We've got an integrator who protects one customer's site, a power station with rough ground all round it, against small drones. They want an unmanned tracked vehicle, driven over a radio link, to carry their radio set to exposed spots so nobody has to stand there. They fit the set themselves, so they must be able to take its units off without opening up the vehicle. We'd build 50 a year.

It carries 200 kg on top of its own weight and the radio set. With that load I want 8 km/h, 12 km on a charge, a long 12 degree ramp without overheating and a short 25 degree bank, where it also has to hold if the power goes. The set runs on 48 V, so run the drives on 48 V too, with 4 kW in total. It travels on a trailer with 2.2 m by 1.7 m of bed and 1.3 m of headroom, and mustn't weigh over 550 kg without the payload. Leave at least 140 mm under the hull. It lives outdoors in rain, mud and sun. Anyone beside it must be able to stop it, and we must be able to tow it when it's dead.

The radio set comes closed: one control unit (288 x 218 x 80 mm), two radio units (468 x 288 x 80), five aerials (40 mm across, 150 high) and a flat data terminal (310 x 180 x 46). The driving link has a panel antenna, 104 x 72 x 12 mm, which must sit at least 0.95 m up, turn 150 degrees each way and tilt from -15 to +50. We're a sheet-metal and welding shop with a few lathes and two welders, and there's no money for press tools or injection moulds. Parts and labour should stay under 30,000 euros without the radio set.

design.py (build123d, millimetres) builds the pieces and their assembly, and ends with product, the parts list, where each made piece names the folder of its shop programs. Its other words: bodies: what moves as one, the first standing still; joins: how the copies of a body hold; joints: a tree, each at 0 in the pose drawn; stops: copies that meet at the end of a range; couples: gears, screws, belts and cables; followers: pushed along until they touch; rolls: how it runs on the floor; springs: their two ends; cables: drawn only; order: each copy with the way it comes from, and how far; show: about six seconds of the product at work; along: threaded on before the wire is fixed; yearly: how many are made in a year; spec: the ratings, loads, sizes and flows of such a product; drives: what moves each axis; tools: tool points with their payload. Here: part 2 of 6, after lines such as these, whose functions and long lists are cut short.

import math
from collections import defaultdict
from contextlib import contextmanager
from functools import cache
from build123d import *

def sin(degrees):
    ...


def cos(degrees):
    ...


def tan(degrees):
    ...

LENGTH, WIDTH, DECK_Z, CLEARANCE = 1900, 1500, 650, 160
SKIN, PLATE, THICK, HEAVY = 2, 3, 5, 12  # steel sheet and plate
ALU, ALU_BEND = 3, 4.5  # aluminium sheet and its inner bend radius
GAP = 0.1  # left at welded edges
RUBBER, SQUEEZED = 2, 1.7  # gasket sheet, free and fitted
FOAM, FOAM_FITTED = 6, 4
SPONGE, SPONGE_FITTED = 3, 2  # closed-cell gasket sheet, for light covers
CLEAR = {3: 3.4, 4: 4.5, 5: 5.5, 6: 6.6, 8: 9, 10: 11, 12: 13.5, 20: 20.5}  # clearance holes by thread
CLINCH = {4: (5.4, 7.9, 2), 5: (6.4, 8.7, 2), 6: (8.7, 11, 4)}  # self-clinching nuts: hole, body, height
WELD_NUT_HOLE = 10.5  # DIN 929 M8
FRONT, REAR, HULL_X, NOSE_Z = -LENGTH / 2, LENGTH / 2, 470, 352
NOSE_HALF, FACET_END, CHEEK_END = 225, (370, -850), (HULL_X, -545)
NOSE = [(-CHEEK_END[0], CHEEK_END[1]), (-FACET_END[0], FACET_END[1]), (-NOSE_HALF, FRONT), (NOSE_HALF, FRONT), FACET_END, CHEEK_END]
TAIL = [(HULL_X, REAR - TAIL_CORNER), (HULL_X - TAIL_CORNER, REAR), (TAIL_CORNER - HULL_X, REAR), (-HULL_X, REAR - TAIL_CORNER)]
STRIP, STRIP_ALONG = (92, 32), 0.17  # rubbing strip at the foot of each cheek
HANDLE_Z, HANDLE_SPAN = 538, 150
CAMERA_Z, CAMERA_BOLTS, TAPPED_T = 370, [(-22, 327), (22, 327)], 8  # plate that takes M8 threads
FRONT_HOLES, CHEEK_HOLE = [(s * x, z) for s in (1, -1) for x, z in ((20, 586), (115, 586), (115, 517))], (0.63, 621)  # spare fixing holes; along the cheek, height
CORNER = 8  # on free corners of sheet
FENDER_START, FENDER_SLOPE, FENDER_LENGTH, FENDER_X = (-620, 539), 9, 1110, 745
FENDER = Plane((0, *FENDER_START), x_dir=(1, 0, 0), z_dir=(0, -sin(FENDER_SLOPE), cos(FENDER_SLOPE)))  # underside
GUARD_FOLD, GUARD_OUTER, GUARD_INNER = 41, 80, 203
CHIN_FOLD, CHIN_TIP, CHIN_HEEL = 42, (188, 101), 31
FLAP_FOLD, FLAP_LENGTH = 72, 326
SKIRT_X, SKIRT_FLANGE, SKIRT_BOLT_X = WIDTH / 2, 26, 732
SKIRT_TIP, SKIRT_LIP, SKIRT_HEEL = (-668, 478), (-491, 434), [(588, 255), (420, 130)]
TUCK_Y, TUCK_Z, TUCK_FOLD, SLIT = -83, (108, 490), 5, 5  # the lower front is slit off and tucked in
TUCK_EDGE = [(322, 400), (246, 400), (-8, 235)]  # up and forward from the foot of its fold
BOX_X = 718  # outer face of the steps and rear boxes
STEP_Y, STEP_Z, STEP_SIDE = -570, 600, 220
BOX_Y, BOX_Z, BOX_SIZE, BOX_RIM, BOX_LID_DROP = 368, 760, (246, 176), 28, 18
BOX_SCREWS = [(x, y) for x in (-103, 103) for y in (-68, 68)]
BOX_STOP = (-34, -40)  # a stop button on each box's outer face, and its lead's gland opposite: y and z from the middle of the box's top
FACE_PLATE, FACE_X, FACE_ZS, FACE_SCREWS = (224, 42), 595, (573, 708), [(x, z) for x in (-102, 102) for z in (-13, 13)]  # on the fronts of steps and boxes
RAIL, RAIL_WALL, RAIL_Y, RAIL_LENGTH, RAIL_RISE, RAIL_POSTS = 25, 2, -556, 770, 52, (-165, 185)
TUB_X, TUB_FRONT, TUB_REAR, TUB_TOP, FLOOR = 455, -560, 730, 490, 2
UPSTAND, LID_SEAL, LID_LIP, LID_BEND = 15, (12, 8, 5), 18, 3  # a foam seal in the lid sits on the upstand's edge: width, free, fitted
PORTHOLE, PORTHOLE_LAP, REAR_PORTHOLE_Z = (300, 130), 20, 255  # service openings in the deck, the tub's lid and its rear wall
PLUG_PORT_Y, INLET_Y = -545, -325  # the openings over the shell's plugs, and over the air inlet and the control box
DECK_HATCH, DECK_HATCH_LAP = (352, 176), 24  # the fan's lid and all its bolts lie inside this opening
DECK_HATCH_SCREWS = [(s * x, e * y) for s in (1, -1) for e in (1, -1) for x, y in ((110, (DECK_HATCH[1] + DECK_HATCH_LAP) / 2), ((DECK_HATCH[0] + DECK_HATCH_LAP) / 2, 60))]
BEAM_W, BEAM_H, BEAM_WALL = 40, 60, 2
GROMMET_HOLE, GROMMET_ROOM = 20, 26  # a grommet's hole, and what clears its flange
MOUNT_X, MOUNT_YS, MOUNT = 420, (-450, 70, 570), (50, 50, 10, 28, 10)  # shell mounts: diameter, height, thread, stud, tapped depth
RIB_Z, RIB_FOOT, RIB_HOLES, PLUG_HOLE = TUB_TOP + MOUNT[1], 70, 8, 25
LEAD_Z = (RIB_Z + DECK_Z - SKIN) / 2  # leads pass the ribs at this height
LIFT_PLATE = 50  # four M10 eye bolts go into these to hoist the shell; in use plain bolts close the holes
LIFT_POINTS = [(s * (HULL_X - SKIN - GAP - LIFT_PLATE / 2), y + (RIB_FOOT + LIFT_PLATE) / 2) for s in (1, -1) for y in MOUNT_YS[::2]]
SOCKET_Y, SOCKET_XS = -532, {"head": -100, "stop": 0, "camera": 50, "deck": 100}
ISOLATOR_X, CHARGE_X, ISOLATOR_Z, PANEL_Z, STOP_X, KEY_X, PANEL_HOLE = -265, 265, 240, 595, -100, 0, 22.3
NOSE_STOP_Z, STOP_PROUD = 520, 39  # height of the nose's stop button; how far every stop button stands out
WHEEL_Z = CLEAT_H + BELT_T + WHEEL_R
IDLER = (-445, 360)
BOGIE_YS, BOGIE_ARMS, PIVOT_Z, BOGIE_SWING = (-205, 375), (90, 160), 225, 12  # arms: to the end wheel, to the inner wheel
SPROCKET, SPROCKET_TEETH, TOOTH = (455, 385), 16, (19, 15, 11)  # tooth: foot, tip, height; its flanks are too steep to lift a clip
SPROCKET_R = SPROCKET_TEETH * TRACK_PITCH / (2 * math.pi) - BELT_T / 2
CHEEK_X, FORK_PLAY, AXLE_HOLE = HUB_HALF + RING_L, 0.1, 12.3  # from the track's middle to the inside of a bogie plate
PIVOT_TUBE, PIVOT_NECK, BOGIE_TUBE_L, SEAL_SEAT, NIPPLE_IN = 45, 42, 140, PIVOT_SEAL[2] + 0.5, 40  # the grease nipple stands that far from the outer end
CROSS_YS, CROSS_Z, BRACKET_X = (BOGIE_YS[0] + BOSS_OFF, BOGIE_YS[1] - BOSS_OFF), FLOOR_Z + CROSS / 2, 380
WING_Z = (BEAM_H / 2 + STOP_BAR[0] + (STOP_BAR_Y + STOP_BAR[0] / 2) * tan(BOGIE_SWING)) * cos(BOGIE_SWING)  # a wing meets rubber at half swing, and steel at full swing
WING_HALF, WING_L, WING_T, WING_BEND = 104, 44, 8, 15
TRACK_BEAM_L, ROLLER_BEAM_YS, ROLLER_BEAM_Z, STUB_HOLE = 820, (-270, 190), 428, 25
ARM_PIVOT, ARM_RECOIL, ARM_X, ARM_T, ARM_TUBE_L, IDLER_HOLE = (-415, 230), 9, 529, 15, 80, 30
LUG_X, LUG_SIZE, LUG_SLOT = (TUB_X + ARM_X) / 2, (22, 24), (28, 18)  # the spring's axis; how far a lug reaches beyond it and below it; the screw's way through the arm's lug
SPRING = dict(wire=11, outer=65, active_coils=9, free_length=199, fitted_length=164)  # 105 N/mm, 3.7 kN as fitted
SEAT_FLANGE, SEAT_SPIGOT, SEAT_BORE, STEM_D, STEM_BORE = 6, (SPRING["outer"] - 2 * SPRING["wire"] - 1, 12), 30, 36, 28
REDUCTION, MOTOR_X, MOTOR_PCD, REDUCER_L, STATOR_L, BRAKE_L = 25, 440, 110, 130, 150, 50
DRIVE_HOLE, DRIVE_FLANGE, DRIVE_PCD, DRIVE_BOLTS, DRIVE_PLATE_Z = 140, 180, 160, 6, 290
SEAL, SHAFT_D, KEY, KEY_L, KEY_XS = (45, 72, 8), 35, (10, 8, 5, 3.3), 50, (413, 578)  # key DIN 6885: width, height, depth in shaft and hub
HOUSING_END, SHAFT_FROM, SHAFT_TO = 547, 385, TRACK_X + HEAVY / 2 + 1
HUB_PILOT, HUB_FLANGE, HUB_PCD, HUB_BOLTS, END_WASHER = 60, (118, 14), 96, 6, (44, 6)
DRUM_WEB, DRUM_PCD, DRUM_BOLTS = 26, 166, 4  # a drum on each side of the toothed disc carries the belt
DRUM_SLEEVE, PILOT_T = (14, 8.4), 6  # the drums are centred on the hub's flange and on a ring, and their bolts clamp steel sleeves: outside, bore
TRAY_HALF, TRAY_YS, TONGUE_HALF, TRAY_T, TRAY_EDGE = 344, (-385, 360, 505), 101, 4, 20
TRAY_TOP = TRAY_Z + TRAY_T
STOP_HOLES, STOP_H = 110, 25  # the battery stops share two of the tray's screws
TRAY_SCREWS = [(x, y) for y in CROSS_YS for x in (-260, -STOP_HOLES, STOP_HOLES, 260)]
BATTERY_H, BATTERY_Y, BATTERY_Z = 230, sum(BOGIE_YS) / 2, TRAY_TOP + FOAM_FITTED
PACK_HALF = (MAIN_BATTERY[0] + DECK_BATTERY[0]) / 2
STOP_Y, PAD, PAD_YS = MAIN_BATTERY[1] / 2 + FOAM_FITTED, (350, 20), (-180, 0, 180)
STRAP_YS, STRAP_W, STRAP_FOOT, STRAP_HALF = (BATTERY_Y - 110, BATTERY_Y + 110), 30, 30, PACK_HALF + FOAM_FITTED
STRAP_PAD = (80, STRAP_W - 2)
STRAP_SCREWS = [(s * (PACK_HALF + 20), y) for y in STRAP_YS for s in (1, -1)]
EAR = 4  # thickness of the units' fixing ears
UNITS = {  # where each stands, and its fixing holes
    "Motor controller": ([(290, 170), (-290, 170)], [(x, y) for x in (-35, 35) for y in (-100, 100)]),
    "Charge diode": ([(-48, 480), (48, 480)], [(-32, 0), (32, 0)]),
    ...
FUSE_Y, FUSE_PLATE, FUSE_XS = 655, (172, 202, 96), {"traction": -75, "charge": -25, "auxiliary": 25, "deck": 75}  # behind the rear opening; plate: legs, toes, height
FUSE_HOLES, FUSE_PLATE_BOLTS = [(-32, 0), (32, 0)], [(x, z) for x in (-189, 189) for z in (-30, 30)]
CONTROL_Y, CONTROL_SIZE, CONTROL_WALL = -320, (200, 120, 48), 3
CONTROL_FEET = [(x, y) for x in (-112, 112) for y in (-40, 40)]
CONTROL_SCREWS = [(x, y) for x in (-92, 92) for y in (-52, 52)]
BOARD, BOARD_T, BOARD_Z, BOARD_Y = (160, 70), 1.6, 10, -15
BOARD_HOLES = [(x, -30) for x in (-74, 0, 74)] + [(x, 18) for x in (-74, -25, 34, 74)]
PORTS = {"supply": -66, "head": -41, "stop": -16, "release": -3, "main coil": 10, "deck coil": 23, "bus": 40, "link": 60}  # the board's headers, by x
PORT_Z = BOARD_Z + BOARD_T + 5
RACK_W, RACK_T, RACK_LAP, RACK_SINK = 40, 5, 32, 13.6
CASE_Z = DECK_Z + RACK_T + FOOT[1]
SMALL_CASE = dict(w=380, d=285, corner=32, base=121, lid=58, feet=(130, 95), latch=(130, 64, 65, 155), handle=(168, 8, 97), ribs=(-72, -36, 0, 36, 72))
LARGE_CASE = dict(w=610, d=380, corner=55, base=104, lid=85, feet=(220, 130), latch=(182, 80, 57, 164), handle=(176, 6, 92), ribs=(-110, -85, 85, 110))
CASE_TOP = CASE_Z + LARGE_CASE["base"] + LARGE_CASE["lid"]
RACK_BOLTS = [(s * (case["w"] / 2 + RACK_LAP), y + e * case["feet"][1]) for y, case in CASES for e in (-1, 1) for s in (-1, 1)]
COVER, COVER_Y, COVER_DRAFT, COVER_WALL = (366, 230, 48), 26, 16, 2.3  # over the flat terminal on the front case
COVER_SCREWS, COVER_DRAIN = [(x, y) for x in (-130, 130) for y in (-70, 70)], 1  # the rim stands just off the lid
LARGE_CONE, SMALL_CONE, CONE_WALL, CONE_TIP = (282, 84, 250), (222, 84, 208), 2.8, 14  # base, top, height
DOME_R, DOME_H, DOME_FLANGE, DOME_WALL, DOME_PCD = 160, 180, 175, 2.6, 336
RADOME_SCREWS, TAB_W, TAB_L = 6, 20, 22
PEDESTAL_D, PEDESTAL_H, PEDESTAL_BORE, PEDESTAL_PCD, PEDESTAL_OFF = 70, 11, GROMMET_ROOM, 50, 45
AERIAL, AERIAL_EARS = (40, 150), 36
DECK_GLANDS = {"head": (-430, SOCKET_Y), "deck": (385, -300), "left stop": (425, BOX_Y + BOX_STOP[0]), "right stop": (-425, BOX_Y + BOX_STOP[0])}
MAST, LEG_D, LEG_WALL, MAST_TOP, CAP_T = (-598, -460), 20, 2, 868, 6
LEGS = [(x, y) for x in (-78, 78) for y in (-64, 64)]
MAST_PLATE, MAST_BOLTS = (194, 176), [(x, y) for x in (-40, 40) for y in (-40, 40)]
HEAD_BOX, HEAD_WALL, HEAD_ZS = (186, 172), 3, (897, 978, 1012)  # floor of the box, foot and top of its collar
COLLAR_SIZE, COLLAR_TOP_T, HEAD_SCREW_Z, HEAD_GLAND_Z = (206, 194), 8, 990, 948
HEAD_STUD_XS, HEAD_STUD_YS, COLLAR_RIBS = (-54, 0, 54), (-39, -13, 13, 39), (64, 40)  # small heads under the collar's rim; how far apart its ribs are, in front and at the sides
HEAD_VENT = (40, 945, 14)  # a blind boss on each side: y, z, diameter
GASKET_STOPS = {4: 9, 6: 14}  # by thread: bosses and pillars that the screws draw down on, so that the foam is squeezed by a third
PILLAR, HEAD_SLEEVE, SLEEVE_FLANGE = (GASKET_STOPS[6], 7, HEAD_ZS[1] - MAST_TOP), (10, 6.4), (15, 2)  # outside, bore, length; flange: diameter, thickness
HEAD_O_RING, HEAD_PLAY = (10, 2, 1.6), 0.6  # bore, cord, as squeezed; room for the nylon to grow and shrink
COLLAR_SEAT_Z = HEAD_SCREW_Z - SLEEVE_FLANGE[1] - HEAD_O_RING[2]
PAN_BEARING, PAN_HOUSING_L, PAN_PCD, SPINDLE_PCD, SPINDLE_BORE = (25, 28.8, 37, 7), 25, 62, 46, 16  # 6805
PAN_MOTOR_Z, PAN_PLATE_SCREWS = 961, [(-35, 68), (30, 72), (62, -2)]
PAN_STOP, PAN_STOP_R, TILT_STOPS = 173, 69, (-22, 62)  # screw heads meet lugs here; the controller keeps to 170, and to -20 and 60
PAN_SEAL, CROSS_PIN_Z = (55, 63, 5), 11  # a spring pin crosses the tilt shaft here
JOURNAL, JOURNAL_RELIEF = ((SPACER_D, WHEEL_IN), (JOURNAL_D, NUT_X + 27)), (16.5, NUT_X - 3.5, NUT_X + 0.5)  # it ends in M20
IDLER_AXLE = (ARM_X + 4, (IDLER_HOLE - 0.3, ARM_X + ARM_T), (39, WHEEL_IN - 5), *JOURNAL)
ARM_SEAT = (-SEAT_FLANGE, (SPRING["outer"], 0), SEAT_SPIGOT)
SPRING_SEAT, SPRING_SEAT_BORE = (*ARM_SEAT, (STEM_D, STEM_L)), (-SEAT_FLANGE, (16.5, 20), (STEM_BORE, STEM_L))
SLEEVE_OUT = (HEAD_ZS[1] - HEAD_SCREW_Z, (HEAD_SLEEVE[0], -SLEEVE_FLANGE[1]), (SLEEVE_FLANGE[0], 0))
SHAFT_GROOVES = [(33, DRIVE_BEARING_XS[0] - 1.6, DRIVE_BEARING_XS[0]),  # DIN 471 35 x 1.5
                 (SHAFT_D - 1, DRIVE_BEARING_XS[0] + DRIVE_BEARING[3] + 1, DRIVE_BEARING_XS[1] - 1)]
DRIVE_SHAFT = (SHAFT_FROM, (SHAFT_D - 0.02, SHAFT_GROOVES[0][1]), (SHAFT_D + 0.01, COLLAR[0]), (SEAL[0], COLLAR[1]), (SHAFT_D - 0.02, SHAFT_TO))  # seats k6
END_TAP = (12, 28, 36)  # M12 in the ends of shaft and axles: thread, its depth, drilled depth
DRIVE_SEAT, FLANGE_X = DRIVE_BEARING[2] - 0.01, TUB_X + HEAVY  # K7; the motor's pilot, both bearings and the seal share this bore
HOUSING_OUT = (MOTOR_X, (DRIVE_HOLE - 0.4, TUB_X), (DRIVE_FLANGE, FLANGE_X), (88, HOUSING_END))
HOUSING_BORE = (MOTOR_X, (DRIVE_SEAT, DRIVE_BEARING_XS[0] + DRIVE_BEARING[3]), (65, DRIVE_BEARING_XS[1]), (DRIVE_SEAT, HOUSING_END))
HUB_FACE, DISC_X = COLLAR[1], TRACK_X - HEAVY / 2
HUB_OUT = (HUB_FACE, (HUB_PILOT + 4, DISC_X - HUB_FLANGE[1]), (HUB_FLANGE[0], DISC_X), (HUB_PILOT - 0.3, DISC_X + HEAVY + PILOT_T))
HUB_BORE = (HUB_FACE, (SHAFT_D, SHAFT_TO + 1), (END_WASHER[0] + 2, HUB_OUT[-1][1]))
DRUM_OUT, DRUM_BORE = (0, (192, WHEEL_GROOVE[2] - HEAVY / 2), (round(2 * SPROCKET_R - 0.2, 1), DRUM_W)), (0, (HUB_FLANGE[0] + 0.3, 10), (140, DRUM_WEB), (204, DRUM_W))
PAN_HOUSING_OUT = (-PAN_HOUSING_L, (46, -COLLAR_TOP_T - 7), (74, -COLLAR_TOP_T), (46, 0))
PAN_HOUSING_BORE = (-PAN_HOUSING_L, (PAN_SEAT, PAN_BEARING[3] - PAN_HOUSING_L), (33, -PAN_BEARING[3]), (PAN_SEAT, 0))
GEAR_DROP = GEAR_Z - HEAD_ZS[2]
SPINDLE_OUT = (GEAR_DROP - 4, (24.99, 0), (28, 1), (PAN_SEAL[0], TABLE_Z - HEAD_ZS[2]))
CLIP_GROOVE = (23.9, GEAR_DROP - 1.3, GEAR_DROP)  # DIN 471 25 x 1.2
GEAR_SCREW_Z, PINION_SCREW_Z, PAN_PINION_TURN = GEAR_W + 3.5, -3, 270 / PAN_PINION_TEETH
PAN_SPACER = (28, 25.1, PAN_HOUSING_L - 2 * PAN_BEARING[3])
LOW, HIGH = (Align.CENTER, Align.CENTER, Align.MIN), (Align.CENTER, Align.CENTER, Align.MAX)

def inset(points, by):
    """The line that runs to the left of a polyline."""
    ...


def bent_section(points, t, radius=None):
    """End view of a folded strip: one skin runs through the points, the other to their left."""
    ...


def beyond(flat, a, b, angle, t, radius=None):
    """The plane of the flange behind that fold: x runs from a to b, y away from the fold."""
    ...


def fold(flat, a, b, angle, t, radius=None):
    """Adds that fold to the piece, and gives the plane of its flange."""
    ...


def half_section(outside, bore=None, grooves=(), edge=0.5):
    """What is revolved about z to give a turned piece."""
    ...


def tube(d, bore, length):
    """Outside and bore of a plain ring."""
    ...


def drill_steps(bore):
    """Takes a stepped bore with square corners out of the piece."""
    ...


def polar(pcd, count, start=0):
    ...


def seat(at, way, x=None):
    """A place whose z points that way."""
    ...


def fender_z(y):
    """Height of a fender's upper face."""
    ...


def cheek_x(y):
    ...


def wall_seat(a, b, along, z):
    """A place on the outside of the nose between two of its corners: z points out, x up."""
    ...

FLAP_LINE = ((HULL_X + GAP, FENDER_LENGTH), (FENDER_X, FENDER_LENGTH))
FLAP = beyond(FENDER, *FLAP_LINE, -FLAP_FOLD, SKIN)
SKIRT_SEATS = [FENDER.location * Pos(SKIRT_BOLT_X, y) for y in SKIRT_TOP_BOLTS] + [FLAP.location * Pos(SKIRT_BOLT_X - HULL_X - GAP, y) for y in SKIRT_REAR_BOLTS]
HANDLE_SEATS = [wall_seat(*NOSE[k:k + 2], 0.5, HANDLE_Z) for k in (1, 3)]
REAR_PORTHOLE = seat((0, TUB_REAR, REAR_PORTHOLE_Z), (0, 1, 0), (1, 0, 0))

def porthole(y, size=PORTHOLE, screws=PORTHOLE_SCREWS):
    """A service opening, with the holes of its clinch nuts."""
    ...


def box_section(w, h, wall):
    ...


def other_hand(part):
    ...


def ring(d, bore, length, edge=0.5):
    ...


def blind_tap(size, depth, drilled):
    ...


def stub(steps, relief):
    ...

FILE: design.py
def make_idler_axle():
    return stub(IDLER_AXLE, JOURNAL_RELIEF)


def bogie_outline(top, half):
    """A bogie plate about its pivot, with the end wheel on +y, that high and wide at the top; for welding, two dowels through the axle holes clock the pair."""
    drop, boss, (end, inner) = WHEEL_Z - PIVOT_Z, 26, BOGIE_ARMS
    with BuildSketch(mode=Mode.PRIVATE) as window:
        Polygon((boss - inner, drop - 2), (end - boss, drop - 2), (10, -36), (-30, -36), align=None)
        fillet(window.vertices(), 12)
    with BuildSketch(Plane.YZ) as plate:
        Polygon((-inner - boss, drop - boss), (end + boss, drop - boss), (end + boss, drop + boss), (half, top), (-half, top), (-inner - boss, drop + boss), align=None)
        fillet(plate.vertices().sort_by(Axis.Y)[:4], 22)
        Circle(PIVOT_NECK / 2 + 0.15, mode=Mode.SUBTRACT)
        with Locations((-inner, drop), (end, drop)):
            Circle(AXLE_HOLE / 2, mode=Mode.SUBTRACT)
        add(window.sketch, mode=Mode.SUBTRACT)
    return plate.sketch


def make_bogie_plate():
    with BuildPart() as plate:
        extrude(bogie_outline(34, 24), THICK / 2, both=True)
    return plate.part


def make_bogie_wing_plate():
    """The inboard plate, whose wing reaches over the two buffers and the two stops."""
    top = WING_Z - WING_BEND
    with BuildPart() as plate:
        extrude(bogie_outline(top, WING_HALF), WING_T)
        with Locations(*[seat((0, e * 64, -4), (1, 0, 0)) for e in (1, -1)]):
            Hole(24)
        wing = fold(Plane.YZ, (-WING_HALF, top), (WING_HALF, top), -90, WING_T, WING_BEND)
        with BuildSketch(wing) as outline:
            Rectangle(2 * WING_HALF, WING_L, align=Align.MIN)
            fillet(outline.vertices().group_by(Axis.Y)[-1], CORNER)
        extrude(amount=WING_T)
    return plate.part


def make_mirrored_wing_plate():
    """For the left front and right rear bogies."""
    return other_hand(make_bogie_wing_plate())


def make_idler_arm():
    """About its pivot, with the idler's axle on +z."""
    reach, ends = math.dist(ARM_PIVOT, IDLER), (36, 40)
    lean = math.degrees(math.asin((ends[1] - ends[0]) / reach))
    with BuildPart() as arm:
        with BuildSketch(Plane.YZ):
            rounds = list(zip((0, reach), ends))
            Polygon(*[(s * r * cos(lean), z - r * sin(lean)) for s in (1, -1) for z, r in rounds[::s]], align=None)
            for (z, r), hole in zip(rounds, (PIVOT_NECK + 0.3, IDLER_HOLE)):
                with Locations((0, z)):
                    Circle(r)
                    Circle(hole / 2, mode=Mode.SUBTRACT)
        extrude(amount=ARM_T / 2, both=True)
    return arm.part


def make_spring_seat():
    """Rides on the tension screw; its stem guides the spring and ends the recoil."""
    with BuildPart() as spring_seat:
        revolve(half_section(SPRING_SEAT), Axis.Z)
        drill_steps(SPRING_SEAT_BORE)
    return spring_seat.part


def make_arm_seat():
    """Welded on the arm's lug; its bore clears the screw as the arm swings."""
    with BuildPart() as arm_seat:
        revolve(half_section(ARM_SEAT, (ARM_SEAT[0], (SEAT_BORE, SEAT_SPIGOT[1]))), Axis.Z)
    return arm_seat.part


def make_track_spring():
    with BuildPart() as spring:
        Cylinder(SPRING["outer"] / 2, SPRING["fitted_length"], align=LOW)
        Hole(SPRING["outer"] / 2 - SPRING["wire"])
    return spring.part


def make_arm_lug():
    """On the idler's arm, which lies on +x."""
    (beyond_axis, below), root = LUG_SIZE, ARM_X - LUG_X
    with BuildPart() as lug:
        with BuildSketch(Plane.XZ) as outline:
            Polygon((-beyond_axis - 2, -below - 2), (root, -2 * below), (root, below + 6), (-beyond_axis - 2, below + 2), align=None)
            fillet(outline.vertices().group_by(Axis.X)[0], 18)
            SlotOverall(*LUG_SLOT, rotation=90, mode=Mode.SUBTRACT)
        extrude(amount=ARM_T / 2, both=True)
    return lug.part


def make_tension_lug():
    """Stands in the corner of wall and roller beam."""
    (beyond_axis, below), top = LUG_SIZE, ROLLER_BEAM_Z - BEAM_H / 2 - IDLER[1]
    with BuildPart() as lug:
        with BuildSketch(Plane.XZ) as outline:
            Polygon((TUB_X - LUG_X, -below), (beyond_axis, -below), (beyond_axis, top), (TUB_X - LUG_X, top), align=None)
            fillet(outline.vertices().group_by(Axis.X)[-1], 12)
            Circle(8, mode=Mode.SUBTRACT)
        extrude(amount=ARM_T / 2, both=True)
    return lug.part


# ---------------------------------------------------------------- Track drives

def make_drive_shaft():
    with BuildPart() as shaft:
        revolve(half_section(DRIVE_SHAFT, grooves=SHAFT_GROOVES, edge=1), Axis.Z)
        with BuildSketch(Plane.YZ.offset(SHAFT_D / 2 - KEY[2])):
            with Locations(*[(0, z) for z in KEY_XS]):
                SlotOverall(KEY_L, KEY[0], rotation=90)
        extrude(amount=KEY[1], mode=Mode.SUBTRACT)
        with Locations(seat((0, 0, SHAFT_FROM), (0, 0, -1)), Pos(0, 0, SHAFT_TO)):
            blind_tap(*END_TAP)
    return shaft.part


def make_end_washer():
    return ring(END_WASHER[0], CLEAR[12], END_WASHER[1])


def make_bearing_housing():
    """Its spigot centres it in the tub's wall, and its flange is bedded in sealant."""
    with BuildPart() as housing:
        revolve(half_section(HOUSING_OUT, HOUSING_BORE, edge=1), Axis.Z)
        with Locations(*polar(DRIVE_PCD, DRIVE_BOLTS, 30), *polar(MOTOR_PCD, 4, 45)):
            rod(CLEAR[8], MOTOR_X, FLANGE_X, Mode.SUBTRACT)
    return housing.part


def make_sprocket_drum():
    with BuildPart() as drum:
        revolve(half_section(DRUM_OUT, DRUM_BORE, edge=1), Axis.Z)
        with Locations(*polar(DRUM_PCD, DRUM_BOLTS, 22.5)):
            rod(DRUM_SLEEVE[0], 0, DRUM_WEB, Mode.SUBTRACT)
    return drum.part


def make_drum_sleeve():
    return ring(DRUM_SLEEVE[0] - 0.1, DRUM_SLEEVE[1], DRUM_WEB, edge=0.3)


def make_drum_pilot():
    """Centres the outer drum from the hub's pilot."""
    with BuildPart() as pilot:
        with BuildSketch():
            Circle(HUB_FLANGE[0] / 2)
            Circle(HUB_PILOT / 2, mode=Mode.SUBTRACT)
            with Locations(*polar(HUB_PCD, HUB_BOLTS, 30)):
                Circle(CLEAR[10] / 2, mode=Mode.SUBTRACT)
        extrude(amount=PILOT_T)
    return pilot.part


def make_sprocket_hub():
    with BuildPart() as hub:
        revolve(half_section(HUB_OUT, HUB_BORE, edge=1), Axis.Z)
        with Locations((0, 0, HUB_FACE)):
            Box(SHAFT_D / 2 + KEY[3], KEY[0], SHAFT_TO, align=(Align.MIN, Align.CENTER, Align.MIN), mode=Mode.SUBTRACT)
        with Locations(*[(x, y, DISC_X) for x, y in polar(HUB_PCD, HUB_BOLTS, 30)]):
            Cylinder(5, HUB_FLANGE[1], align=HIGH, mode=Mode.SUBTRACT)
    return hub.part


def make_sprocket_disc():
    foot, tip, high = TOOTH
    with BuildPart() as disc:
        with BuildSketch():
            Circle(SPROCKET_R)
            with PolarLocations(SPROCKET_R, SPROCKET_TEETH):
                Polygon((-2, -foot / 2), (high, -tip / 2), (high, tip / 2), (-2, foot / 2), align=None)
            Circle(HUB_PILOT / 2, mode=Mode.SUBTRACT)
            with Locations(*polar(HUB_PCD, HUB_BOLTS, 30)):
                Circle(CLEAR[10] / 2, mode=Mode.SUBTRACT)
            with Locations(*polar(DRUM_PCD, DRUM_BOLTS, 22.5)):
                Circle(CLEAR[8] / 2, mode=Mode.SUBTRACT)
            with PolarLocations(85, 8):  # sheds mud
                Circle(20, mode=Mode.SUBTRACT)
        extrude(amount=HEAVY)
    return disc.part


# ---------------------------------------------------------------- Tray and control box

UNIT_SCREWS = [(x + u, y + v) for spots, holes in UNITS.values() for x, y in spots for u, v in holes]
CONTROL_MOUNTS = [(x, CONTROL_Y + y) for x, y in CONTROL_FEET]


def make_tray():
    front, waist, rear = TRAY_YS
    with BuildPart() as tray:
        with BuildSketch():
            Polygon((-TRAY_HALF, front), (TRAY_HALF, front), (TRAY_HALF, waist), (TONGUE_HALF, waist), (TONGUE_HALF, rear), (-TONGUE_HALF, rear),
                    (-TONGUE_HALF, waist), (-TRAY_HALF, waist), align=None)
            for spots, d in ((TRAY_SCREWS, CLEAR[6]), (STRAP_SCREWS + CONTROL_MOUNTS, CLINCH[6][0]), (UNIT_SCREWS, CLINCH[5][0])):
                with Locations(*spots):
                    Circle(d / 2, mode=Mode.SUBTRACT)
        extrude(amount=TRAY_T)
        for a, b in (((-TRAY_HALF, front), (-TRAY_HALF, waist)), ((TRAY_HALF, waist), (TRAY_HALF, front))):
            with BuildSketch(fold(Plane.XY, a, b, 90, TRAY_T, 1.5 * TRAY_T)):
                Rectangle(waist - front, TRAY_EDGE, align=Align.MIN)
            extrude(amount=TRAY_T)
    return tray.part


FUSE_SEATS = {name: seat((x, FUSE_Y, REAR_PORTHOLE_Z), (0, 1, 0), (0, 0, 1)) for name, x in FUSE_XS.items()}
FUSE_SCREWS = [at * Pos(*spot) for at in FUSE_SEATS.values() for spot in FUSE_HOLES]
FUSE_PLATE_SEATS = [REAR_PORTHOLE * Pos(*spot) for spot in FUSE_PLATE_BOLTS]


def make_fuse_plate():
    """A bridge inside the rear wall, which holds the fuses toward the opening."""
    (leg, toe, high), wall = FUSE_PLATE, TUB_REAR - FLOOR
    with BuildPart() as plate:
        hat = [(toe, wall), (leg, wall), (leg, FUSE_Y), (-leg, FUSE_Y), (-leg, wall), (-toe, wall)]
        extrude(Plane.XY.offset(REAR_PORTHOLE_Z) * bent_section(hat, SKIN, LID_BEND), high / 2, both=True)
        with Locations(*FUSE_SCREWS):
            Hole(CLINCH[5][0] / 2, SKIN)
        with Locations(*FUSE_PLATE_SEATS):
            Hole(CLINCH[6][0] / 2, FLOOR + SKIN)
    return plate.part


def foam_pad(size):
    with BuildPart() as pad:
        with BuildSketch():
            RectangleRounded(*size, 3)
        extrude(amount=FOAM)
    return pad.part


def make_battery_pad():
    return foam_pad(PAD)


def make_strap_pad():
    return foam_pad(STRAP_PAD)


def make_battery_strap():
    top, toe = BATTERY_Z + BATTERY_H - TRAY_TOP, STRAP_HALF + SKIN + STRAP_FOOT
    with BuildPart() as strap:
        hat = [(-toe, 0), (-STRAP_HALF, 0), (-STRAP_HALF, top), (STRAP_HALF, top), (STRAP_HALF, 0), (toe, 0)]
        extrude(Plane.XZ * bent_section(hat, SKIN), STRAP_W / 2, both=True)
        with Locations(*[(x, 0, SKIN) for x, _ in STRAP_SCREWS[:2]]):
            Hole(CLEAR[6] / 2, SKIN)
    return strap.part


def make_battery_stop():
    reach = CROSS_YS[1] - BATTERY_Y - STOP_Y
    with BuildPart() as stop:
        extrude(Plane.YZ * bent_section([(0, STOP_H), (0, 0), (reach + 12, 0)], SKIN), PACK_HALF - 20, both=True)
        with Locations((-STOP_HOLES, reach, SKIN), (STOP_HOLES, reach, SKIN)):
            Hole(CLEAR[6] / 2, SKIN)
    return stop.part


def make_control_box():
    w, d, h = CONTROL_SIZE
    with BuildPart() as box:
        with BuildSketch():
            RectangleRounded(w, d, 8)
        extrude(amount=h)
        with BuildSketch(Plane.XY.offset(CONTROL_WALL)):
            RectangleRounded(w - 2 * CONTROL_WALL, d - 2 * CONTROL_WALL, 5)
            with Locations(*CONTROL_SCREWS):
                RectangleRounded(14, 14, 4, mode=Mode.SUBTRACT)
        extrude(amount=h, mode=Mode.SUBTRACT)
        with BuildSketch():
            with Locations(*[(x - math.copysign(3, x), y) for x, y in CONTROL_FEET]):
                RectangleRounded(28, 22, 6)
            with Locations(*CONTROL_FEET):
                Circle(CLEAR[6] / 2, mode=Mode.SUBTRACT)
        extrude(amount=EAR + 1)
        with Locations(*[(x, y + BOARD_Y, BOARD_Z) for x, y in BOARD_HOLES]):
            Cylinder(4, BOARD_Z - 1, align=HIGH)
            Cylinder(2, 7, align=HIGH, mode=Mode.SUBTRACT)
        with Locations(*[(x, y, h) for x, y in CONTROL_SCREWS]):
            Cylinder(2.5, 12, align=HIGH, mode=Mode.SUBTRACT)
        with Locations(*[seat((x, d / 2, PORT_Z), (0, 1, 0)) for x in PORTS.values()]):
            Hole(5.5, CONTROL_WALL)
    return box.part


def control_sheet(t, opening):
    w, d, _ = CONTROL_SIZE
    with BuildPart() as sheet:
        with BuildSketch():
            RectangleRounded(w, d, 8)
            if opening:
                RectangleRounded(w - 32, d - 12, 5, mode=Mode.SUBTRACT)
            with Locations(*CONTROL_SCREWS):
                Circle(CLEAR[4] / 2, mode=Mode.SUBTRACT)
        extrude(amount=t)
    return sheet.part


def make_control_lid():
    return control_sheet(SKIN, opening=False)


def make_control_gasket():
    return control_sheet(RUBBER, opening=True)


def make_entry_seal():
    """Grips and seals the leads where they enter the control box."""
    with BuildPart() as seal:
        with BuildSketch():
            RectangleRounded(BOARD[0], 22, 3)
            with Locations(*[(x, 0) for x in PORTS.values()]):
                Circle(2.6, mode=Mode.SUBTRACT)
        extrude(amount=RUBBER)
    return seal.part


def make_vehicle_board():
    with BuildPart() as board:
        with BuildSketch():
            Rectangle(*BOARD)
            with Locations(*BOARD_HOLES):
                Circle(1.6, mode=Mode.SUBTRACT)
        extrude(amount=BOARD_T)
    return board.part


# ---------------------------------------------------------------- Shell

def make_nose_wall():
    with BuildPart() as nose:
        extrude(Plane.XY.offset(NOSE_Z) * bent_section(NOSE, PLATE), DECK_Z - NOSE_Z)
        with Locations(*[at * Pos(s * HANDLE_SPAN / 2, 0) for at in HANDLE_SEATS for s in (1, -1)]):
            Hole(CLEAR[8] / 2, 2 * PLATE)
        with Locations(seat((0, FRONT, CAMERA_Z), (0, -1, 0))):
            Hole(6, 2 * PLATE)
        with Locations(seat((0, FRONT, NOSE_STOP_Z), (0, -1, 0))):
            Hole(PANEL_HOLE / 2, 2 * PLATE)
        with Locations(*[seat((x, FRONT, z), (0, -1, 0)) for x, z in FRONT_HOLES]):
            Hole(CLEAR[6] / 2, 2 * PLATE)
        with Locations(wall_seat(*NOSE[4:], *CHEEK_HOLE), wall_seat(*NOSE[:2], 1 - CHEEK_HOLE[0], CHEEK_HOLE[1])):
            Hole(CLEAR[10] / 2, 2 * PLATE)
    return nose.part


def make_tail_wall():
    with BuildPart() as tail:
        extrude(Plane.XY.offset(NOSE_Z) * bent_section(TAIL, SKIN), DECK_Z - NOSE_Z)
        with Locations(*[seat((x, REAR, PANEL_Z), (0, 1, 0)) for x in (STOP_X, KEY_X)]):
            Hole(PANEL_HOLE / 2, 2 * SKIN)
    return tail.part


def make_side_wall():
    start, end = inset(NOSE, SKIN + GAP)[-1][1] + GAP, inset(TAIL, SKIN)[0][1] - GAP
    peak, level = FLAP.origin.Y, FENDER_START[0] + (DECK_Z - fender_z(FENDER_START[0])) / tan(FENDER_SLOPE)
    lean = tan(90 - FLAP_FOLD + FENDER_SLOPE)
    flap_y = lambda z: peak + (fender_z(peak) - z) * lean
    with BuildPart() as wall:
        with BuildSketch(Plane.YZ):
            Polygon((start, RIB_Z - 5), (flap_y(RIB_Z) - 12, RIB_Z - 5), (flap_y(NOSE_Z) - 15, NOSE_Z), (end, NOSE_Z), (end, DECK_Z), (flap_y(DECK_Z), DECK_Z),
                    (peak, fender_z(peak)), (level, DECK_Z), (start, DECK_Z), align=None)
        extrude(amount=SKIN / 2, both=True)
    return wall.part


def make_deck():
    nose, tail, side = inset(NOSE, PLATE + GAP), inset(TAIL, SKIN + GAP), HULL_X - SKIN - GAP
    with BuildPart() as deck:
        with BuildSketch() as outline:
            Polygon(*nose, (side, CHEEK_END[1] + 12), (side, tail[0][1] - 1), *tail[1:3], (-side, tail[0][1] - 1), (-side, CHEEK_END[1] + 12), align=None)
            fillet([v for v in outline.vertices() if not CHEEK_END[1] - 5 < v.Y < tail[0][1]], 6)
            for spots, d in ((RACK_BOLTS, CLINCH[6][0]), ([(s * MOUNT_X, y) for s in (1, -1) for y in MOUNT_YS], PLUG_HOLE), (DECK_GLANDS.values(), 16.3),
                             (LIFT_POINTS, CLEAR[10])):
                with Locations(*spots):
                    Circle(d / 2, mode=Mode.SUBTRACT)
        extrude(amount=SKIN)
        for opening in (porthole(PLUG_PORT_Y), porthole(INLET_Y, DECK_HATCH, DECK_HATCH_SCREWS)):
            extrude(opening, SKIN, mode=Mode.SUBTRACT)
    return deck.part


def make_lifting_plate():
    """Welded under the deck, in the corner of a rib and a side wall"""
    with BuildPart() as plate:
        with BuildSketch():
            RectangleRounded(LIFT_PLATE, LIFT_PLATE, 6)
            Circle(5, mode=Mode.SUBTRACT)
        extrude(amount=TAPPED_T)
    return plate.part


def make_lead_hanger():
    half, top = 20, DECK_Z - LEAD_Z - 3 * SKIN
    leg = Plane.XY.offset(-SKIN)
    with BuildPart() as hanger:
        with BuildSketch(leg) as outline:
            Polygon((-half, -half), (half, -half), (half, top), (-half, top), align=None)
            fillet(outline.vertices().group_by(Axis.Y)[0], CORNER)
            Circle(GROMMET_HOLE / 2, mode=Mode.SUBTRACT)
        extrude(amount=SKIN)
        with BuildSketch(fold(leg, (-half, top), (half, top), 90, SKIN)):
            Rectangle(2 * half, half, align=Align.MIN)
        extrude(amount=SKIN)
    return hanger.part


def make_nose_floor():
    back, nose = TUB_FRONT - 15, inset(NOSE, PLATE + GAP)
    side = cheek_x(back) - PLATE - 2 * GAP
    with BuildPart() as floor:
        with BuildSketch() as outline:
            Polygon((-side, back), *nose[1:-1], (side, back), align=None)
            fillet(outline.vertices(), 6)
        extrude(amount=SKIN)
    return floor.part


def make_deck_rib():
    high = DECK_Z - SKIN - RIB_Z
    with BuildPart() as rib:
        extrude(Plane.YZ * bent_section([(-RIB_FOOT / 2, 0), (RIB_FOOT / 2, 0), (RIB_FOOT / 2, high)], SKIN), HULL_X - SKIN - GAP, both=True)
        with Locations((-MOUNT_X, 0, SKIN), (MOUNT_X, 0, SKIN)):
            Hole(CLEAR[10] / 2, SKIN)
        with BuildSketch(Plane.XZ):
            with Locations((0, high / 2)):
                with GridLocations(100, 0, RIB_HOLES, 1):
                    Circle(27)
            with Locations(*[(SOCKET_XS[name], LEAD_Z - RIB_Z) for name in ("stop", "deck")]):
                Circle(GROMMET_HOLE / 2)
        extrude(amount=-RIB_FOOT, mode=Mode.SUBTRACT)
    return rib.part


def round_corners(sketch, corners):
    fillet([v for v in sketch.vertices() if any(math.dist((v.X, v.Y), corner) < 0.01 for corner in corners)], CORNER)


def make_left_fender():
    inner = cheek_x(FENDER_START[0]) + 2 * GAP
    with BuildPart() as fender:
        with BuildSketch(FENDER):
            Polygon((inner, 0), (FENDER_X, 0), *FLAP_LINE[::-1], (HULL_X + GAP, (CHEEK_END[1] - FENDER_START[0]) / cos(FENDER_SLOPE)), align=None)
        extrude(amount=SKIN)
        with BuildSketch(fold(FENDER, *FLAP_LINE, -FLAP_FOLD, SKIN)):
            Rectangle(FENDER_X - HULL_X - GAP, FLAP_LENGTH, align=Align.MIN)
        extrude(amount=SKIN)
        guard = fold(FENDER, (FENDER_X, 0), (inner, 0), -GUARD_FOLD, SKIN)
        crease = (0, GUARD_OUTER), (FENDER_X - cheek_x(guard.from_local_coords((0, GUARD_INNER)).Y) - 2 * GAP, GUARD_INNER)
        with BuildSketch(guard):
            Polygon((0, 0), (FENDER_X - inner, 0), *crease[::-1], align=None)
        extrude(amount=SKIN)
        with BuildSketch(fold(guard, *crease, -CHIN_FOLD, SKIN)) as chin:
            Polygon((0, 0), (math.dist(*crease), 0), (math.dist(*crease) + 7, CHIN_HEEL), CHIN_TIP, align=None)
            round_corners(chin, [CHIN_TIP])
        extrude(amount=SKIN)
        with Locations(*SKIRT_SEATS):
            Hole(WELD_NUT_HOLE / 2, 2 * SKIN)
    return fender.part


def make_right_fender():
    return other_hand(make_left_fender())

def make_left_skirt():
    side = Plane.YZ.offset(SKIRT_X - SKIN)
    edge = lambda plane, y: tuple(plane.from_local_coords((0, y)))[1:]
    top, rear = (edge(FENDER, 0), edge(FENDER, FENDER_LENGTH - 3)), (edge(FLAP, 3), edge(FLAP, FLAP_LENGTH))
    tuck = (TUCK_Y, TUCK_Z[0]), (TUCK_Y, TUCK_Z[1])
    with BuildPart() as skirt:
        with BuildSketch(side) as plate:
            Polygon(SKIRT_TIP, *top, *rear, *SKIRT_HEEL, *tuck, (TUCK_Y + SLIT, TUCK_Z[1]), (TUCK_Y + SLIT, TUCK_Z[1] + SLIT), SKIRT_LIP, align=None)
            round_corners(plate, [SKIRT_TIP, SKIRT_LIP, *SKIRT_HEEL])
        extrude(amount=SKIN)
        for line in (top, rear):
            with BuildSketch(fold(side, *line, -90, SKIN)):
                Rectangle(math.dist(*line), SKIRT_FLANGE, align=Align.MIN)
            extrude(amount=SKIN)
        with BuildSketch(fold(side, *tuck, -TUCK_FOLD, SKIN)) as flap:
            Polygon((0, 0), (TUCK_Z[1] - TUCK_Z[0], 0), *TUCK_EDGE, align=None)
            round_corners(flap, TUCK_EDGE)
        extrude(amount=SKIN)
        with Locations(*SKIRT_SEATS):
            Hole(CLEAR[8] / 2, 3 * SKIN)
    return skirt.part


def make_right_skirt():
    return other_hand(make_left_skirt())


def fender_step(holes=()):
    """A level step on the slope of the fender."""
    top, inner, outer, start = Plane.XY.offset(STEP_Z - SKIN), HULL_X + GAP, BOX_X - 2 * SKIN, STEP_Y + 2 * SKIN
    end = FENDER_START[0] + (STEP_Z - SKIN - GAP - fender_z(FENDER_START[0])) / tan(FENDER_SLOPE)
    drop = lambda y: STEP_Z - 2 * SKIN - GAP - fender_z(y)
    with BuildPart() as part:
        with BuildSketch(top):
            Polygon((inner, start), (outer - 2, start), (outer - 2, start + 2), (outer, start + 2), (outer, start + STEP_SIDE), (outer - 3, start + STEP_SIDE),
                    (outer - 3, end), (inner, end), align=None)
            for spot in holes:
                with Locations(spot):
                    Circle(CLEAR[8] / 2, mode=Mode.SUBTRACT)
        extrude(amount=SKIN)
        with BuildSketch(fold(top, (outer - 2, start), (inner, start), -90, SKIN)):
            Rectangle(outer - 2 - inner, drop(STEP_Y + SKIN), align=Align.MIN)
        extrude(amount=SKIN)
        with BuildSketch(fold(top, (outer, start + STEP_SIDE), (outer, start + 2), -90, SKIN)):
            Polygon((0, 0), (STEP_SIDE - 2, 0), (STEP_SIDE - 2, drop(start + 2)), (0, drop(start + STEP_SIDE)), align=None)
        extrude(amount=SKIN)
        with Locations(*[seat((FACE_X + x, STEP_Y, FACE_ZS[0] + z), (0, -1, 0)) for x, z in FACE_SCREWS]):
            Hole(CLINCH[5][0] / 2, SKIN)
    return part.part


def make_step():
    return fender_step()


def make_mast_step():
    return other_hand(fender_step([(-MAST[0] + x, MAST[1] + y) for x, y in MAST_BOLTS]))


def make_step_plate():
    """Welded under the step from side to side; it takes the mast's bolts."""
    outer, inner = -MAST[0] - BOX_X + 2 * SKIN + 1, -MAST[0] - HULL_X - 1
    with BuildPart() as plate:
        with BuildSketch():
            with Locations(((outer + inner) / 2, 0)):
                RectangleRounded(inner - outer, 130, CORNER)
            with Locations(*MAST_BOLTS):
                Circle(4, mode=Mode.SUBTRACT)
        extrude(amount=TAPPED_T)
    return plate.part


def pan(size, drop, screws, hole, opening=None, radius=SKIN):
    """A sheet with four flanges folded down, its upper face at z = 0; drop gives their depth by y."""
    top, bend, relief = Plane.XY.offset(-SKIN), SKIN + radius, 1
    x, y = size[0] / 2 - bend, size[1] / 2 - bend
    rims = [((relief - x, y), (x - relief, y)), ((x, y - relief), (x, relief - y)), ((x - relief, -y), (relief - x, -y)), ((-x, relief - y), (-x, y - relief))]
    with BuildPart() as part:
        with BuildSketch(top):
            Polygon(*[p for rim in rims for p in rim], align=None)
            if opening:
                RectangleRounded(*opening, 15, mode=Mode.SUBTRACT)
            with Locations(*screws):
                Circle(hole / 2, mode=Mode.SUBTRACT)
        extrude(amount=SKIN)
        for a, b in rims:
            with BuildSketch(fold(top, a, b, -90, SKIN, radius)):
                Polygon((0, 0), (math.dist(a, b), 0), (math.dist(a, b), drop(b[1]) - bend), (0, drop(a[1]) - bend), align=None)
            extrude(amount=SKIN)
    return part.part


BOX_OPENING = (BOX_SIZE[0] - 2 * BOX_RIM - 10, BOX_SIZE[1] - 2 * BOX_RIM)


def make_rear_box():
    with BuildPart() as box:
        add(pan(BOX_SIZE, lambda y: BOX_Z - fender_z(BOX_Y + y + 2 * SKIN), BOX_SCREWS, CLINCH[6][0], BOX_OPENING))
        for way, d in ((1, PANEL_HOLE), (-1, 16.3)):  # stop button and gland
            with Locations(seat((way * BOX_SIZE[0] / 2, *BOX_STOP), (way, 0, 0))):
                Hole(d / 2, SKIN)
        with Locations(*[seat((x, -BOX_SIZE[1] / 2, FACE_ZS[1] - BOX_Z + z), (0, -1, 0)) for x, z in FACE_SCREWS]):
            Hole(CLINCH[5][0] / 2, SKIN)
    return box.part


def make_mirrored_rear_box():
    """For the right fender."""
    return other_hand(make_rear_box())


def make_face_plate():
    with BuildPart() as plate:
        with BuildSketch():
            RectangleRounded(*FACE_PLATE, 3)
            with Locations(*FACE_SCREWS):
                Circle(CLEAR[5] / 2, mode=Mode.SUBTRACT)
        extrude(amount=SKIN)
    return plate.part


def make_box_lid():
    return pan([size + 2 * SKIN + 1 for size in BOX_SIZE], lambda y: BOX_LID_DROP, BOX_SCREWS, CLEAR[6])


def make_box_gasket():
    with BuildPart() as gasket:
        with BuildSketch():
            RectangleRounded(BOX_SIZE[0] - 10, BOX_SIZE[1] - 10, 5)
            RectangleRounded(*BOX_OPENING, 15, mode=Mode.SUBTRACT)
            with Locations(*BOX_SCREWS):
                Circle(CLEAR[6] / 2, mode=Mode.SUBTRACT)
        extrude(amount=RUBBER)
    return gasket.part


def make_rail():
    with BuildPart() as rail:
        extrude(box_section(RAIL, RAIL, RAIL_WALL), RAIL_LENGTH)
    return rail.part


def make_rail_post():
    with BuildPart() as post:
        with BuildSketch(Plane.YZ):
            Polygon(*[(y, z + y * tan(FENDER_SLOPE)) for y, z in ((-RAIL, 0), (RAIL, 0), (RAIL, RAIL_RISE), (-RAIL, RAIL_RISE))], align=None)
        extrude(amount=RAIL, both=True)
        extrude(box_section(RAIL, RAIL, RAIL_WALL), 2 * RAIL_RISE, both=True, mode=Mode.INTERSECT)
    return post.part


def make_cheek_strip():
    with BuildPart() as strip:
        with BuildSketch():
            RectangleRounded(STRIP[1], STRIP[0], 2)
        extrude(amount=THICK)
    return strip.part


def make_camera_tab():
    with BuildPart() as tab:
        with BuildSketch(Plane.XZ) as outline:
            Rectangle(76, 42, align=(Align.CENTER, Align.MAX))
            fillet(outline.vertices().group_by(Axis.Y)[0], 12)
            with Locations(*[(x, z - NOSE_Z) for x, z in CAMERA_BOLTS]):
                Circle(4, mode=Mode.SUBTRACT)
        extrude(amount=-TAPPED_T)
    return tab.part


# ---------------------------------------------------------------- Racks, covers and radomes

def rack_length(case):
    return case["w"] + 2 * RACK_LAP + 30


def rack(case):
    with BuildPart() as bar:
        Box(rack_length(case), RACK_W, RACK_T, align=LOW)
        with GridLocations(case["w"] + 2 * RACK_LAP, 0, 2, 1):
            Hole(CLEAR[6] / 2)
        with Locations(*[seat((s * case["feet"][0], 0, 0), (0, 0, -1)) for s in (1, -1)]):
            CounterSinkHole(CLEAR[6] / 2, RACK_SINK / 2, counter_sink_angle=90)
    return bar.part


def make_short_rack():
    return rack(SMALL_CASE)


def make_long_rack():
    return rack(LARGE_CASE)


def cover_form(wall, below=0):
    """The terminal cover's body, that far inside its outer face."""
    w, d, h = COVER
    flare = 2 * below * tan(COVER_DRAFT) - 2 * wall / cos(COVER_DRAFT)
    with BuildPart() as form:
        with BuildSketch(Plane.XY.offset(-below)):
            RectangleRounded(w + flare, d + flare, 22 + flare / 2)
        extrude(amount=h - wall + below, taper=COVER_DRAFT)
        fillet(form.edges().group_by(Axis.Z)[-1], 6 - wall)
    return form.part


def make_terminal_cover():
    outer, inner = cover_form(0), cover_form(COVER_WALL, 1)
    with BuildPart() as cover:
        add(outer)
        add(inner, mode=Mode.SUBTRACT)
        split(bisect_by=Plane.XY.offset(COVER_DRAIN))
        with Locations(*COVER_SCREWS):
            Hole(CLEAR[5] / 2)
    return cover.part


def cone_lean(cone):
    return math.degrees(math.atan((cone[0] - cone[1]) / 2 / cone[2]))


def cone_section(cone, wall, below=0):
    """Half of a cone radome's body, that far inside its outer face."""
    lean = cone_lean(cone)
    r = lambda z: cone[0] / 2 - z * tan(lean) - wall / cos(lean)
    with BuildSketch(Plane.XZ) as section:
        Polygon((0, -below), (r(-below), -below), (r(cone[2] - wall), cone[2] - wall), (0, cone[2] - wall), align=None)
        fillet(section.vertices().group_by(Axis.Y)[-1].sort_by(Axis.X)[-1], CONE_TIP - wall)
    return section.sketch


def tab_gap(cone):
    """How far the middle of a flat tab stands off the round wall."""
    return TAB_W ** 2 / (4 * cone[0] - 150)


def tab_line(cone):
    """Where a tab is folded up from a cone's base, so that its corners meet the wall."""
    lean, outer = cone_lean(cone), ALU + ALU_BEND
    x = cone[0] / 2 - outer * tan(lean) - (CONE_WALL + outer) / cos(lean) - tab_gap(cone)
    return (x, TAB_W / 2), (x, -TAB_W / 2)


def tab_seats(cone):
    """On the outside of each tab, with z outward."""
    tab = beyond(Plane.XY, *tab_line(cone), 90 + cone_lean(cone), ALU, ALU_BEND)
    return [Rot(0, 0, 30 + 360 * k / RADOME_SCREWS) * tab.location * Pos(TAB_W / 2, TAB_L - 9) * Rot(180, 0, 0) for k in range(RADOME_SCREWS)]


def cone_radome(cone):
    with BuildPart() as radome:
        revolve(cone_section(cone, 0), Axis.Z)
        revolve(cone_section(cone, CONE_WALL, 1), Axis.Z, mode=Mode.SUBTRACT)
        with Locations(*tab_seats(cone)):
            Hole(CLEAR[5] / 2, 2 * CONE_WALL)
    return radome.part


def make_large_cone():
    return cone_radome(LARGE_CONE)


def make_small_cone():
    return cone_radome(SMALL_CONE)


PEDESTAL_SCREWS = [(PEDESTAL_OFF + x, y) for x, y in polar(PEDESTAL_PCD, 3)]
AERIAL_SCREWS = [(0, -AERIAL_EARS), (0, AERIAL_EARS)]


def base_holes():
    """What each radome's base has for its pedestal, its lead and its aerial."""
    with BuildSketch() as holes:
        for spots, d in ((PEDESTAL_SCREWS, CLEAR[6]), ([(PEDESTAL_OFF, 0)], GROMMET_HOLE), (AERIAL_SCREWS, CLINCH[5][0])):
            with Locations(*spots):
                Circle(d / 2)
    return holes.sketch


def cone_base(cone):
    line, lean = tab_line(cone), cone_lean(cone)
    with BuildPart() as base:
        with BuildSketch():
            Circle(cone[0] / 2 - ALU * tan(lean) - CONE_WALL / cos(lean) - 0.6)
            with PolarLocations(line[0][0], RADOME_SCREWS, 30):
                Rectangle(30, TAB_W, align=(Align.MIN, Align.CENTER), mode=Mode.SUBTRACT)
                with Locations((-2, TAB_W / 2 + ALU / 2), (-2, -TAB_W / 2 - ALU / 2)):  # bend reliefs
                    Rectangle(30, ALU, align=(Align.MIN, Align.CENTER), mode=Mode.SUBTRACT)
        extrude(amount=ALU)
        for k in range(RADOME_SCREWS):
            with BuildSketch(fold(Plane(Rot(0, 0, 30 + 360 * k / RADOME_SCREWS)), *line, 90 + lean, ALU, ALU_BEND)):
                Rectangle(TAB_W, TAB_L, align=Align.MIN)
            extrude(amount=ALU)
        extrude(base_holes(), ALU, mode=Mode.SUBTRACT)
        with Locations(*tab_seats(cone)):
            Hole(CLINCH[5][0] / 2, ALU + 1)
    return base.part


def make_large_cone_base():
    return cone_base(LARGE_CONE)


def make_small_cone_base():
    return cone_base(SMALL_CONE)


def dome_section(wall, flange):
    """Half of a dome's body, that far inside its outer face, on a flange of that radius."""
    r, lean, z = DOME_R - wall, 4, DOME_WALL - wall
    knee = (r * cos(lean), DOME_H - DOME_R + r * sin(lean))
    foot = (knee[0] + (knee[1] - z) * tan(lean), z)
    with BuildSketch(Plane.XZ) as section:
        with BuildLine():
            FilletPolyline((flange, z), foot, knee, radius=1.5 + wall)
            RadiusArc(knee, (0, DOME_H - wall), -r)
            Polyline((0, DOME_H - wall), (0, -wall), (flange, -wall), (flange, z))
        make_face()
    return section.sketch


def make_dome():
    with BuildPart() as dome:
        revolve(dome_section(0, DOME_FLANGE), Axis.Z)
        revolve(dome_section(DOME_WALL, DOME_FLANGE + 1), Axis.Z, mode=Mode.SUBTRACT)
        with Locations(*polar(DOME_PCD, RADOME_SCREWS)):
            Hole(CLEAR[5] / 2)
    return dome.part


def make_dome_base():
    with BuildPart() as base:
        with BuildSketch():
            Circle(DOME_FLANGE + 1)
            with Locations(*polar(DOME_PCD, RADOME_SCREWS)):
                Circle(CLINCH[5][0] / 2, mode=Mode.SUBTRACT)
        extrude(amount=ALU)
        extrude(base_holes(), ALU, mode=Mode.SUBTRACT)
    return base.part


def make_dome_gasket():
    with BuildPart() as gasket:
        with BuildSketch():
            Circle(DOME_FLANGE)
            Circle(DOME_R - 4, mode=Mode.SUBTRACT)
            with Locations(*polar(DOME_PCD, RADOME_SCREWS)):
                Circle(CLEAR[5] / 2, mode=Mode.SUBTRACT)
        extrude(amount=RUBBER)
    return gasket.part


def make_pedestal():
    with BuildPart() as pedestal:
        revolve(half_section(*tube(PEDESTAL_D, PEDESTAL_BORE, PEDESTAL_H)), Axis.Z)
        with Locations(*polar(PEDESTAL_PCD, 3)):
            Hole(CLEAR[6] / 2)
    return pedestal.part


def make_pedestal_gasket():
    with BuildPart() as gasket:
        with BuildSketch():
            Circle(PEDESTAL_D / 2)
            Circle(PEDESTAL_BORE / 2, mode=Mode.SUBTRACT)
            with Locations(*polar(PEDESTAL_PCD, 3)):
                Circle(CLEAR[6] / 2, mode=Mode.SUBTRACT)
        extrude(amount=RUBBER)
    return gasket.part


def make_terminal_gasket():
    x, y = COVER_SCREWS[-1]
    with BuildPart() as gasket:
        with BuildSketch():
            RectangleRounded(2 * x + 26, 2 * y + 26, 13)
            RectangleRounded(2 * x - 20, 2 * y - 20, 10, mode=Mode.SUBTRACT)
            with Locations(*COVER_SCREWS):
                Circle(CLEAR[5] / 2, mode=Mode.SUBTRACT)
        extrude(amount=RUBBER)
    return gasket.part


def make_lid_plate():
    """Stiffens a large case's lid from inside; it has the holes for the radomes of either case."""
    feet = [Pos(0, 0, CASE_Z - CASE_TOP) * at for k in (1, 2) for at in pedestal_places(k)]
    with BuildPart() as plate:
        with BuildSketch():
            add(case_outline(LARGE_CASE, -16))
            with Locations((-165, -60), (165, -60), (0, 65)):
                RectangleRounded(170, 130, 20, mode=Mode.SUBTRACT)
            with Locations(*feet):
                Circle(GROMMET_HOLE / 2, mode=Mode.SUBTRACT)
                with Locations(*polar(PEDESTAL_PCD, 3)):
                    Circle(CLEAR[6] / 2, mode=Mode.SUBTRACT)
        extrude(amount=ALU)
    return plate.part


# ---------------------------------------------------------------- Mast and head

LEG_L = MAST_TOP - STEP_Z - THICK - CAP_T
HEAD_GLAND = seat((0, 4 - HEAD_BOX[1] / 2, HEAD_GLAND_Z - MAST_TOP), (0, -1, 0))


def mast_plate(holes, window, t):
    with BuildPart() as plate:
        with BuildSketch():
            RectangleRounded(*MAST_PLATE, 16)
            Circle(window / 2, mode=Mode.SUBTRACT)
            for spots, d in holes:
                with Locations(*spots):
                    Circle(d / 2, mode=Mode.SUBTRACT)
        extrude(amount=t)
    return plate.part


def make_mast_foot():
    return mast_plate([(MAST_BOLTS, CLEAR[8]), (LEGS, 8)], 60, THICK)


def make_mast_cap():
    return mast_plate([(LEGS, 6)], 140, CAP_T)


def make_mast_leg():
    with BuildPart() as leg:
        with BuildSketch():
            Circle(LEG_D / 2)
            Circle(LEG_D / 2 - LEG_WALL, mode=Mode.SUBTRACT)
        extrude(amount=LEG_L)
    return leg.part


def make_head_box():
    """Stands on four corner posts, with ribbed walls between them."""
    (w, d), floor, top = HEAD_BOX, HEAD_ZS[0] - MAST_TOP, HEAD_ZS[1] - MAST_TOP - SPONGE_FITTED
    with BuildPart() as box:
        with BuildSketch(Plane.XY.offset(floor)):
            RectangleRounded(w - 8, d - 8, 8)
            with GridLocations(0, 26, 1, 3):
                Rectangle(w - 2, 4)
            with GridLocations(64, 0, 2, 1):
                Rectangle(4, d - 2)
        extrude(amount=top - floor)
        with BuildSketch(Plane.XY.offset(floor)):
            RectangleRounded(w - 1, d - 1, 14)
        extrude(amount=6)
        with BuildSketch(Plane.XY.offset(floor + HEAD_WALL)):
            RectangleRounded(w - 8 - 2 * HEAD_WALL, d - 8 - 2 * HEAD_WALL, 5)
        extrude(amount=top, mode=Mode.SUBTRACT)
        with BuildSketch():
            with GridLocations(w - 26, d - 32, 2, 2):
                RectangleRounded(28, 34, 8)
        extrude(amount=top)
        with Locations(*LEGS):
            Hole((PILLAR[0] + HEAD_PLAY) / 2)
        with Locations(*[seat((x, 4 - d / 2, top - 9), (0, -1, 0)) for x in HEAD_STUD_XS], *[seat((s * (w / 2 - 4), y, top - 9), (s, 0, 0)) for s in (1, -1) for y in HEAD_STUD_YS]):
            rod(8, 0, 3)
            rod(3, 1, 3, Mode.SUBTRACT)
        with Locations(*[seat((s * (w / 2 - 4), HEAD_VENT[0], HEAD_VENT[1] - MAST_TOP), (s, 0, 0)) for s in (1, -1)]):
            rod(HEAD_VENT[2], 0, 5)
            rod(HEAD_VENT[2] - 6, 1, 5, Mode.SUBTRACT)
        with Locations(HEAD_GLAND):
            Hole(8.2, HEAD_WALL + 1)
        with Locations((0, -d / 4)):  # drain
            Hole(2)
    return box.part


def make_head_pillar():
    with BuildPart() as pillar:
        revolve(half_section(*tube(*PILLAR), edge=0.3), Axis.Z)
    return pillar.part


def make_head_sleeve():
    with BuildPart() as part:
        revolve(half_section(SLEEVE_OUT, (SLEEVE_OUT[0], (HEAD_SLEEVE[1], 0)), edge=0.2), Axis.Z)
    return part.part


def make_head_collar():
    """Closes the box and carries the pan bearing and its motor; its top is at z = 0."""
    (w, d), high = COLLAR_SIZE, HEAD_ZS[2] - HEAD_ZS[1]
    with BuildPart() as collar:
        with BuildSketch():
            RectangleRounded(w - 6, d - 6, 12)
        extrude(amount=-high)
        with BuildSketch(Plane.XY.offset(-high)):
            RectangleRounded(w, d, 14)
        extrude(amount=14)
        with BuildSketch():
            with GridLocations(w - 20, d - 20, 2, 2):
                Circle(12)
            with GridLocations(COLLAR_RIBS[0], 0, 2, 1):
                Rectangle(4, d)
            with GridLocations(0, COLLAR_RIBS[1], 1, 3):
                Rectangle(w, 4)
        extrude(amount=-high)
        with BuildSketch(Plane.XY.offset(-COLLAR_TOP_T)):
            RectangleRounded(w - 14, d - 14, 8)
            with Locations(*[(x + math.copysign(5, x), y + math.copysign(10, y)) for x, y in LEGS]):
                RectangleRounded(30, 40, 8, mode=Mode.SUBTRACT)
        extrude(amount=3 + COLLAR_TOP_T - high, mode=Mode.SUBTRACT)
        with BuildSketch(Plane.XY.offset(-high)):
            RectangleRounded(HEAD_BOX[0] - 8 - 2 * HEAD_WALL, HEAD_BOX[1] - 8 - 2 * HEAD_WALL, 5)
            with Locations(*[(x + math.copysign(5, x), y + math.copysign(10, y)) for x, y in LEGS]):
                RectangleRounded(30, 40, 8, mode=Mode.SUBTRACT)
        extrude(amount=4, mode=Mode.SUBTRACT)
        with Locations(*[(x, y, PAN_MOTOR_Z + ALU - HEAD_ZS[2]) for x, y in PAN_PLATE_SCREWS]):
            Cylinder(5.5, HEAD_ZS[2] - PAN_MOTOR_Z - ALU - 1, align=LOW)
            Cylinder(2.5, 10, align=LOW, mode=Mode.SUBTRACT)
        Hole(PAN_HOUSING_OUT[-1][0] / 2 + 0.1, COLLAR_TOP_T)
        with Locations(*polar(PAN_PCD, 4)):
            rod(5, -COLLAR_TOP_T, -1.5, Mode.SUBTRACT)
        with Locations(*LEGS):
            CounterBoreHole((HEAD_SLEEVE[0] + HEAD_PLAY) / 2, SLEEVE_FLANGE[0] / 2 + HEAD_PLAY, HEAD_ZS[2] - COLLAR_SEAT_Z, high)
        with Locations(*[seat((x, y, COLLAR_SEAT_Z - HEAD_ZS[2] + 3), (x, 0, 0)) for x, y in LEGS]):  # drains
            rod(4, 0, w / 4, Mode.SUBTRACT)
        with BuildSketch():  # the seal's seat, which keeps standing water off the bearing, and the pan stop
            Circle(PAN_SEAL[1] / 2 + 4)
            Circle(PAN_SEAL[1] / 2, mode=Mode.SUBTRACT)
            with Locations((0, -PAN_STOP_R)):
                Rectangle(2 * PAN_STOP_R * sin(180 - PAN_STOP) - CAP_HEAD[4][0], 14)
        extrude(amount=PAN_SEAL[2])
    return collar.part


def make_collar_gasket():
    w, d = HEAD_BOX
    with BuildPart() as gasket:
        with BuildSketch():
            RectangleRounded(w + 2, d + 2, 8)
            RectangleRounded(w - 20, d - 20, 24, mode=Mode.SUBTRACT)
            with Locations(*LEGS):
                Circle(GASKET_STOPS[6] / 2 + 5)
            with Locations(*LEGS):
                Circle(GASKET_STOPS[6] / 2 + 0.3, mode=Mode.SUBTRACT)
        extrude(amount=SPONGE)
    return gasket.part


def make_pan_housing():
    with BuildPart() as housing:
        revolve(half_section(PAN_HOUSING_OUT, PAN_HOUSING_BORE), Axis.Z)
        with Locations(*polar(PAN_PCD, 4)):
            Hole(CLEAR[4] / 2)
    return housing.part


def make_pan_spacer():
    return ring(*PAN_SPACER, edge=0.3)


def make_pan_spindle():
    with BuildPart() as spindle:
        revolve(half_section(SPINDLE_OUT, (SPINDLE_OUT[0], (SPINDLE_BORE, SPINDLE_OUT[-1][1])), [CLIP_GROOVE]), Axis.Z)
        with Locations(*polar(SPINDLE_PCD, 4, 45)):
            Hole(2)
        with Locations(seat((PAN_BEARING[0] / 2, 0, GEAR_DROP + GEAR_SCREW_Z), (1, 0, 0))):  # takes the tip of the gear's screw
            Hole(2.05, 6)
    return spindle.part
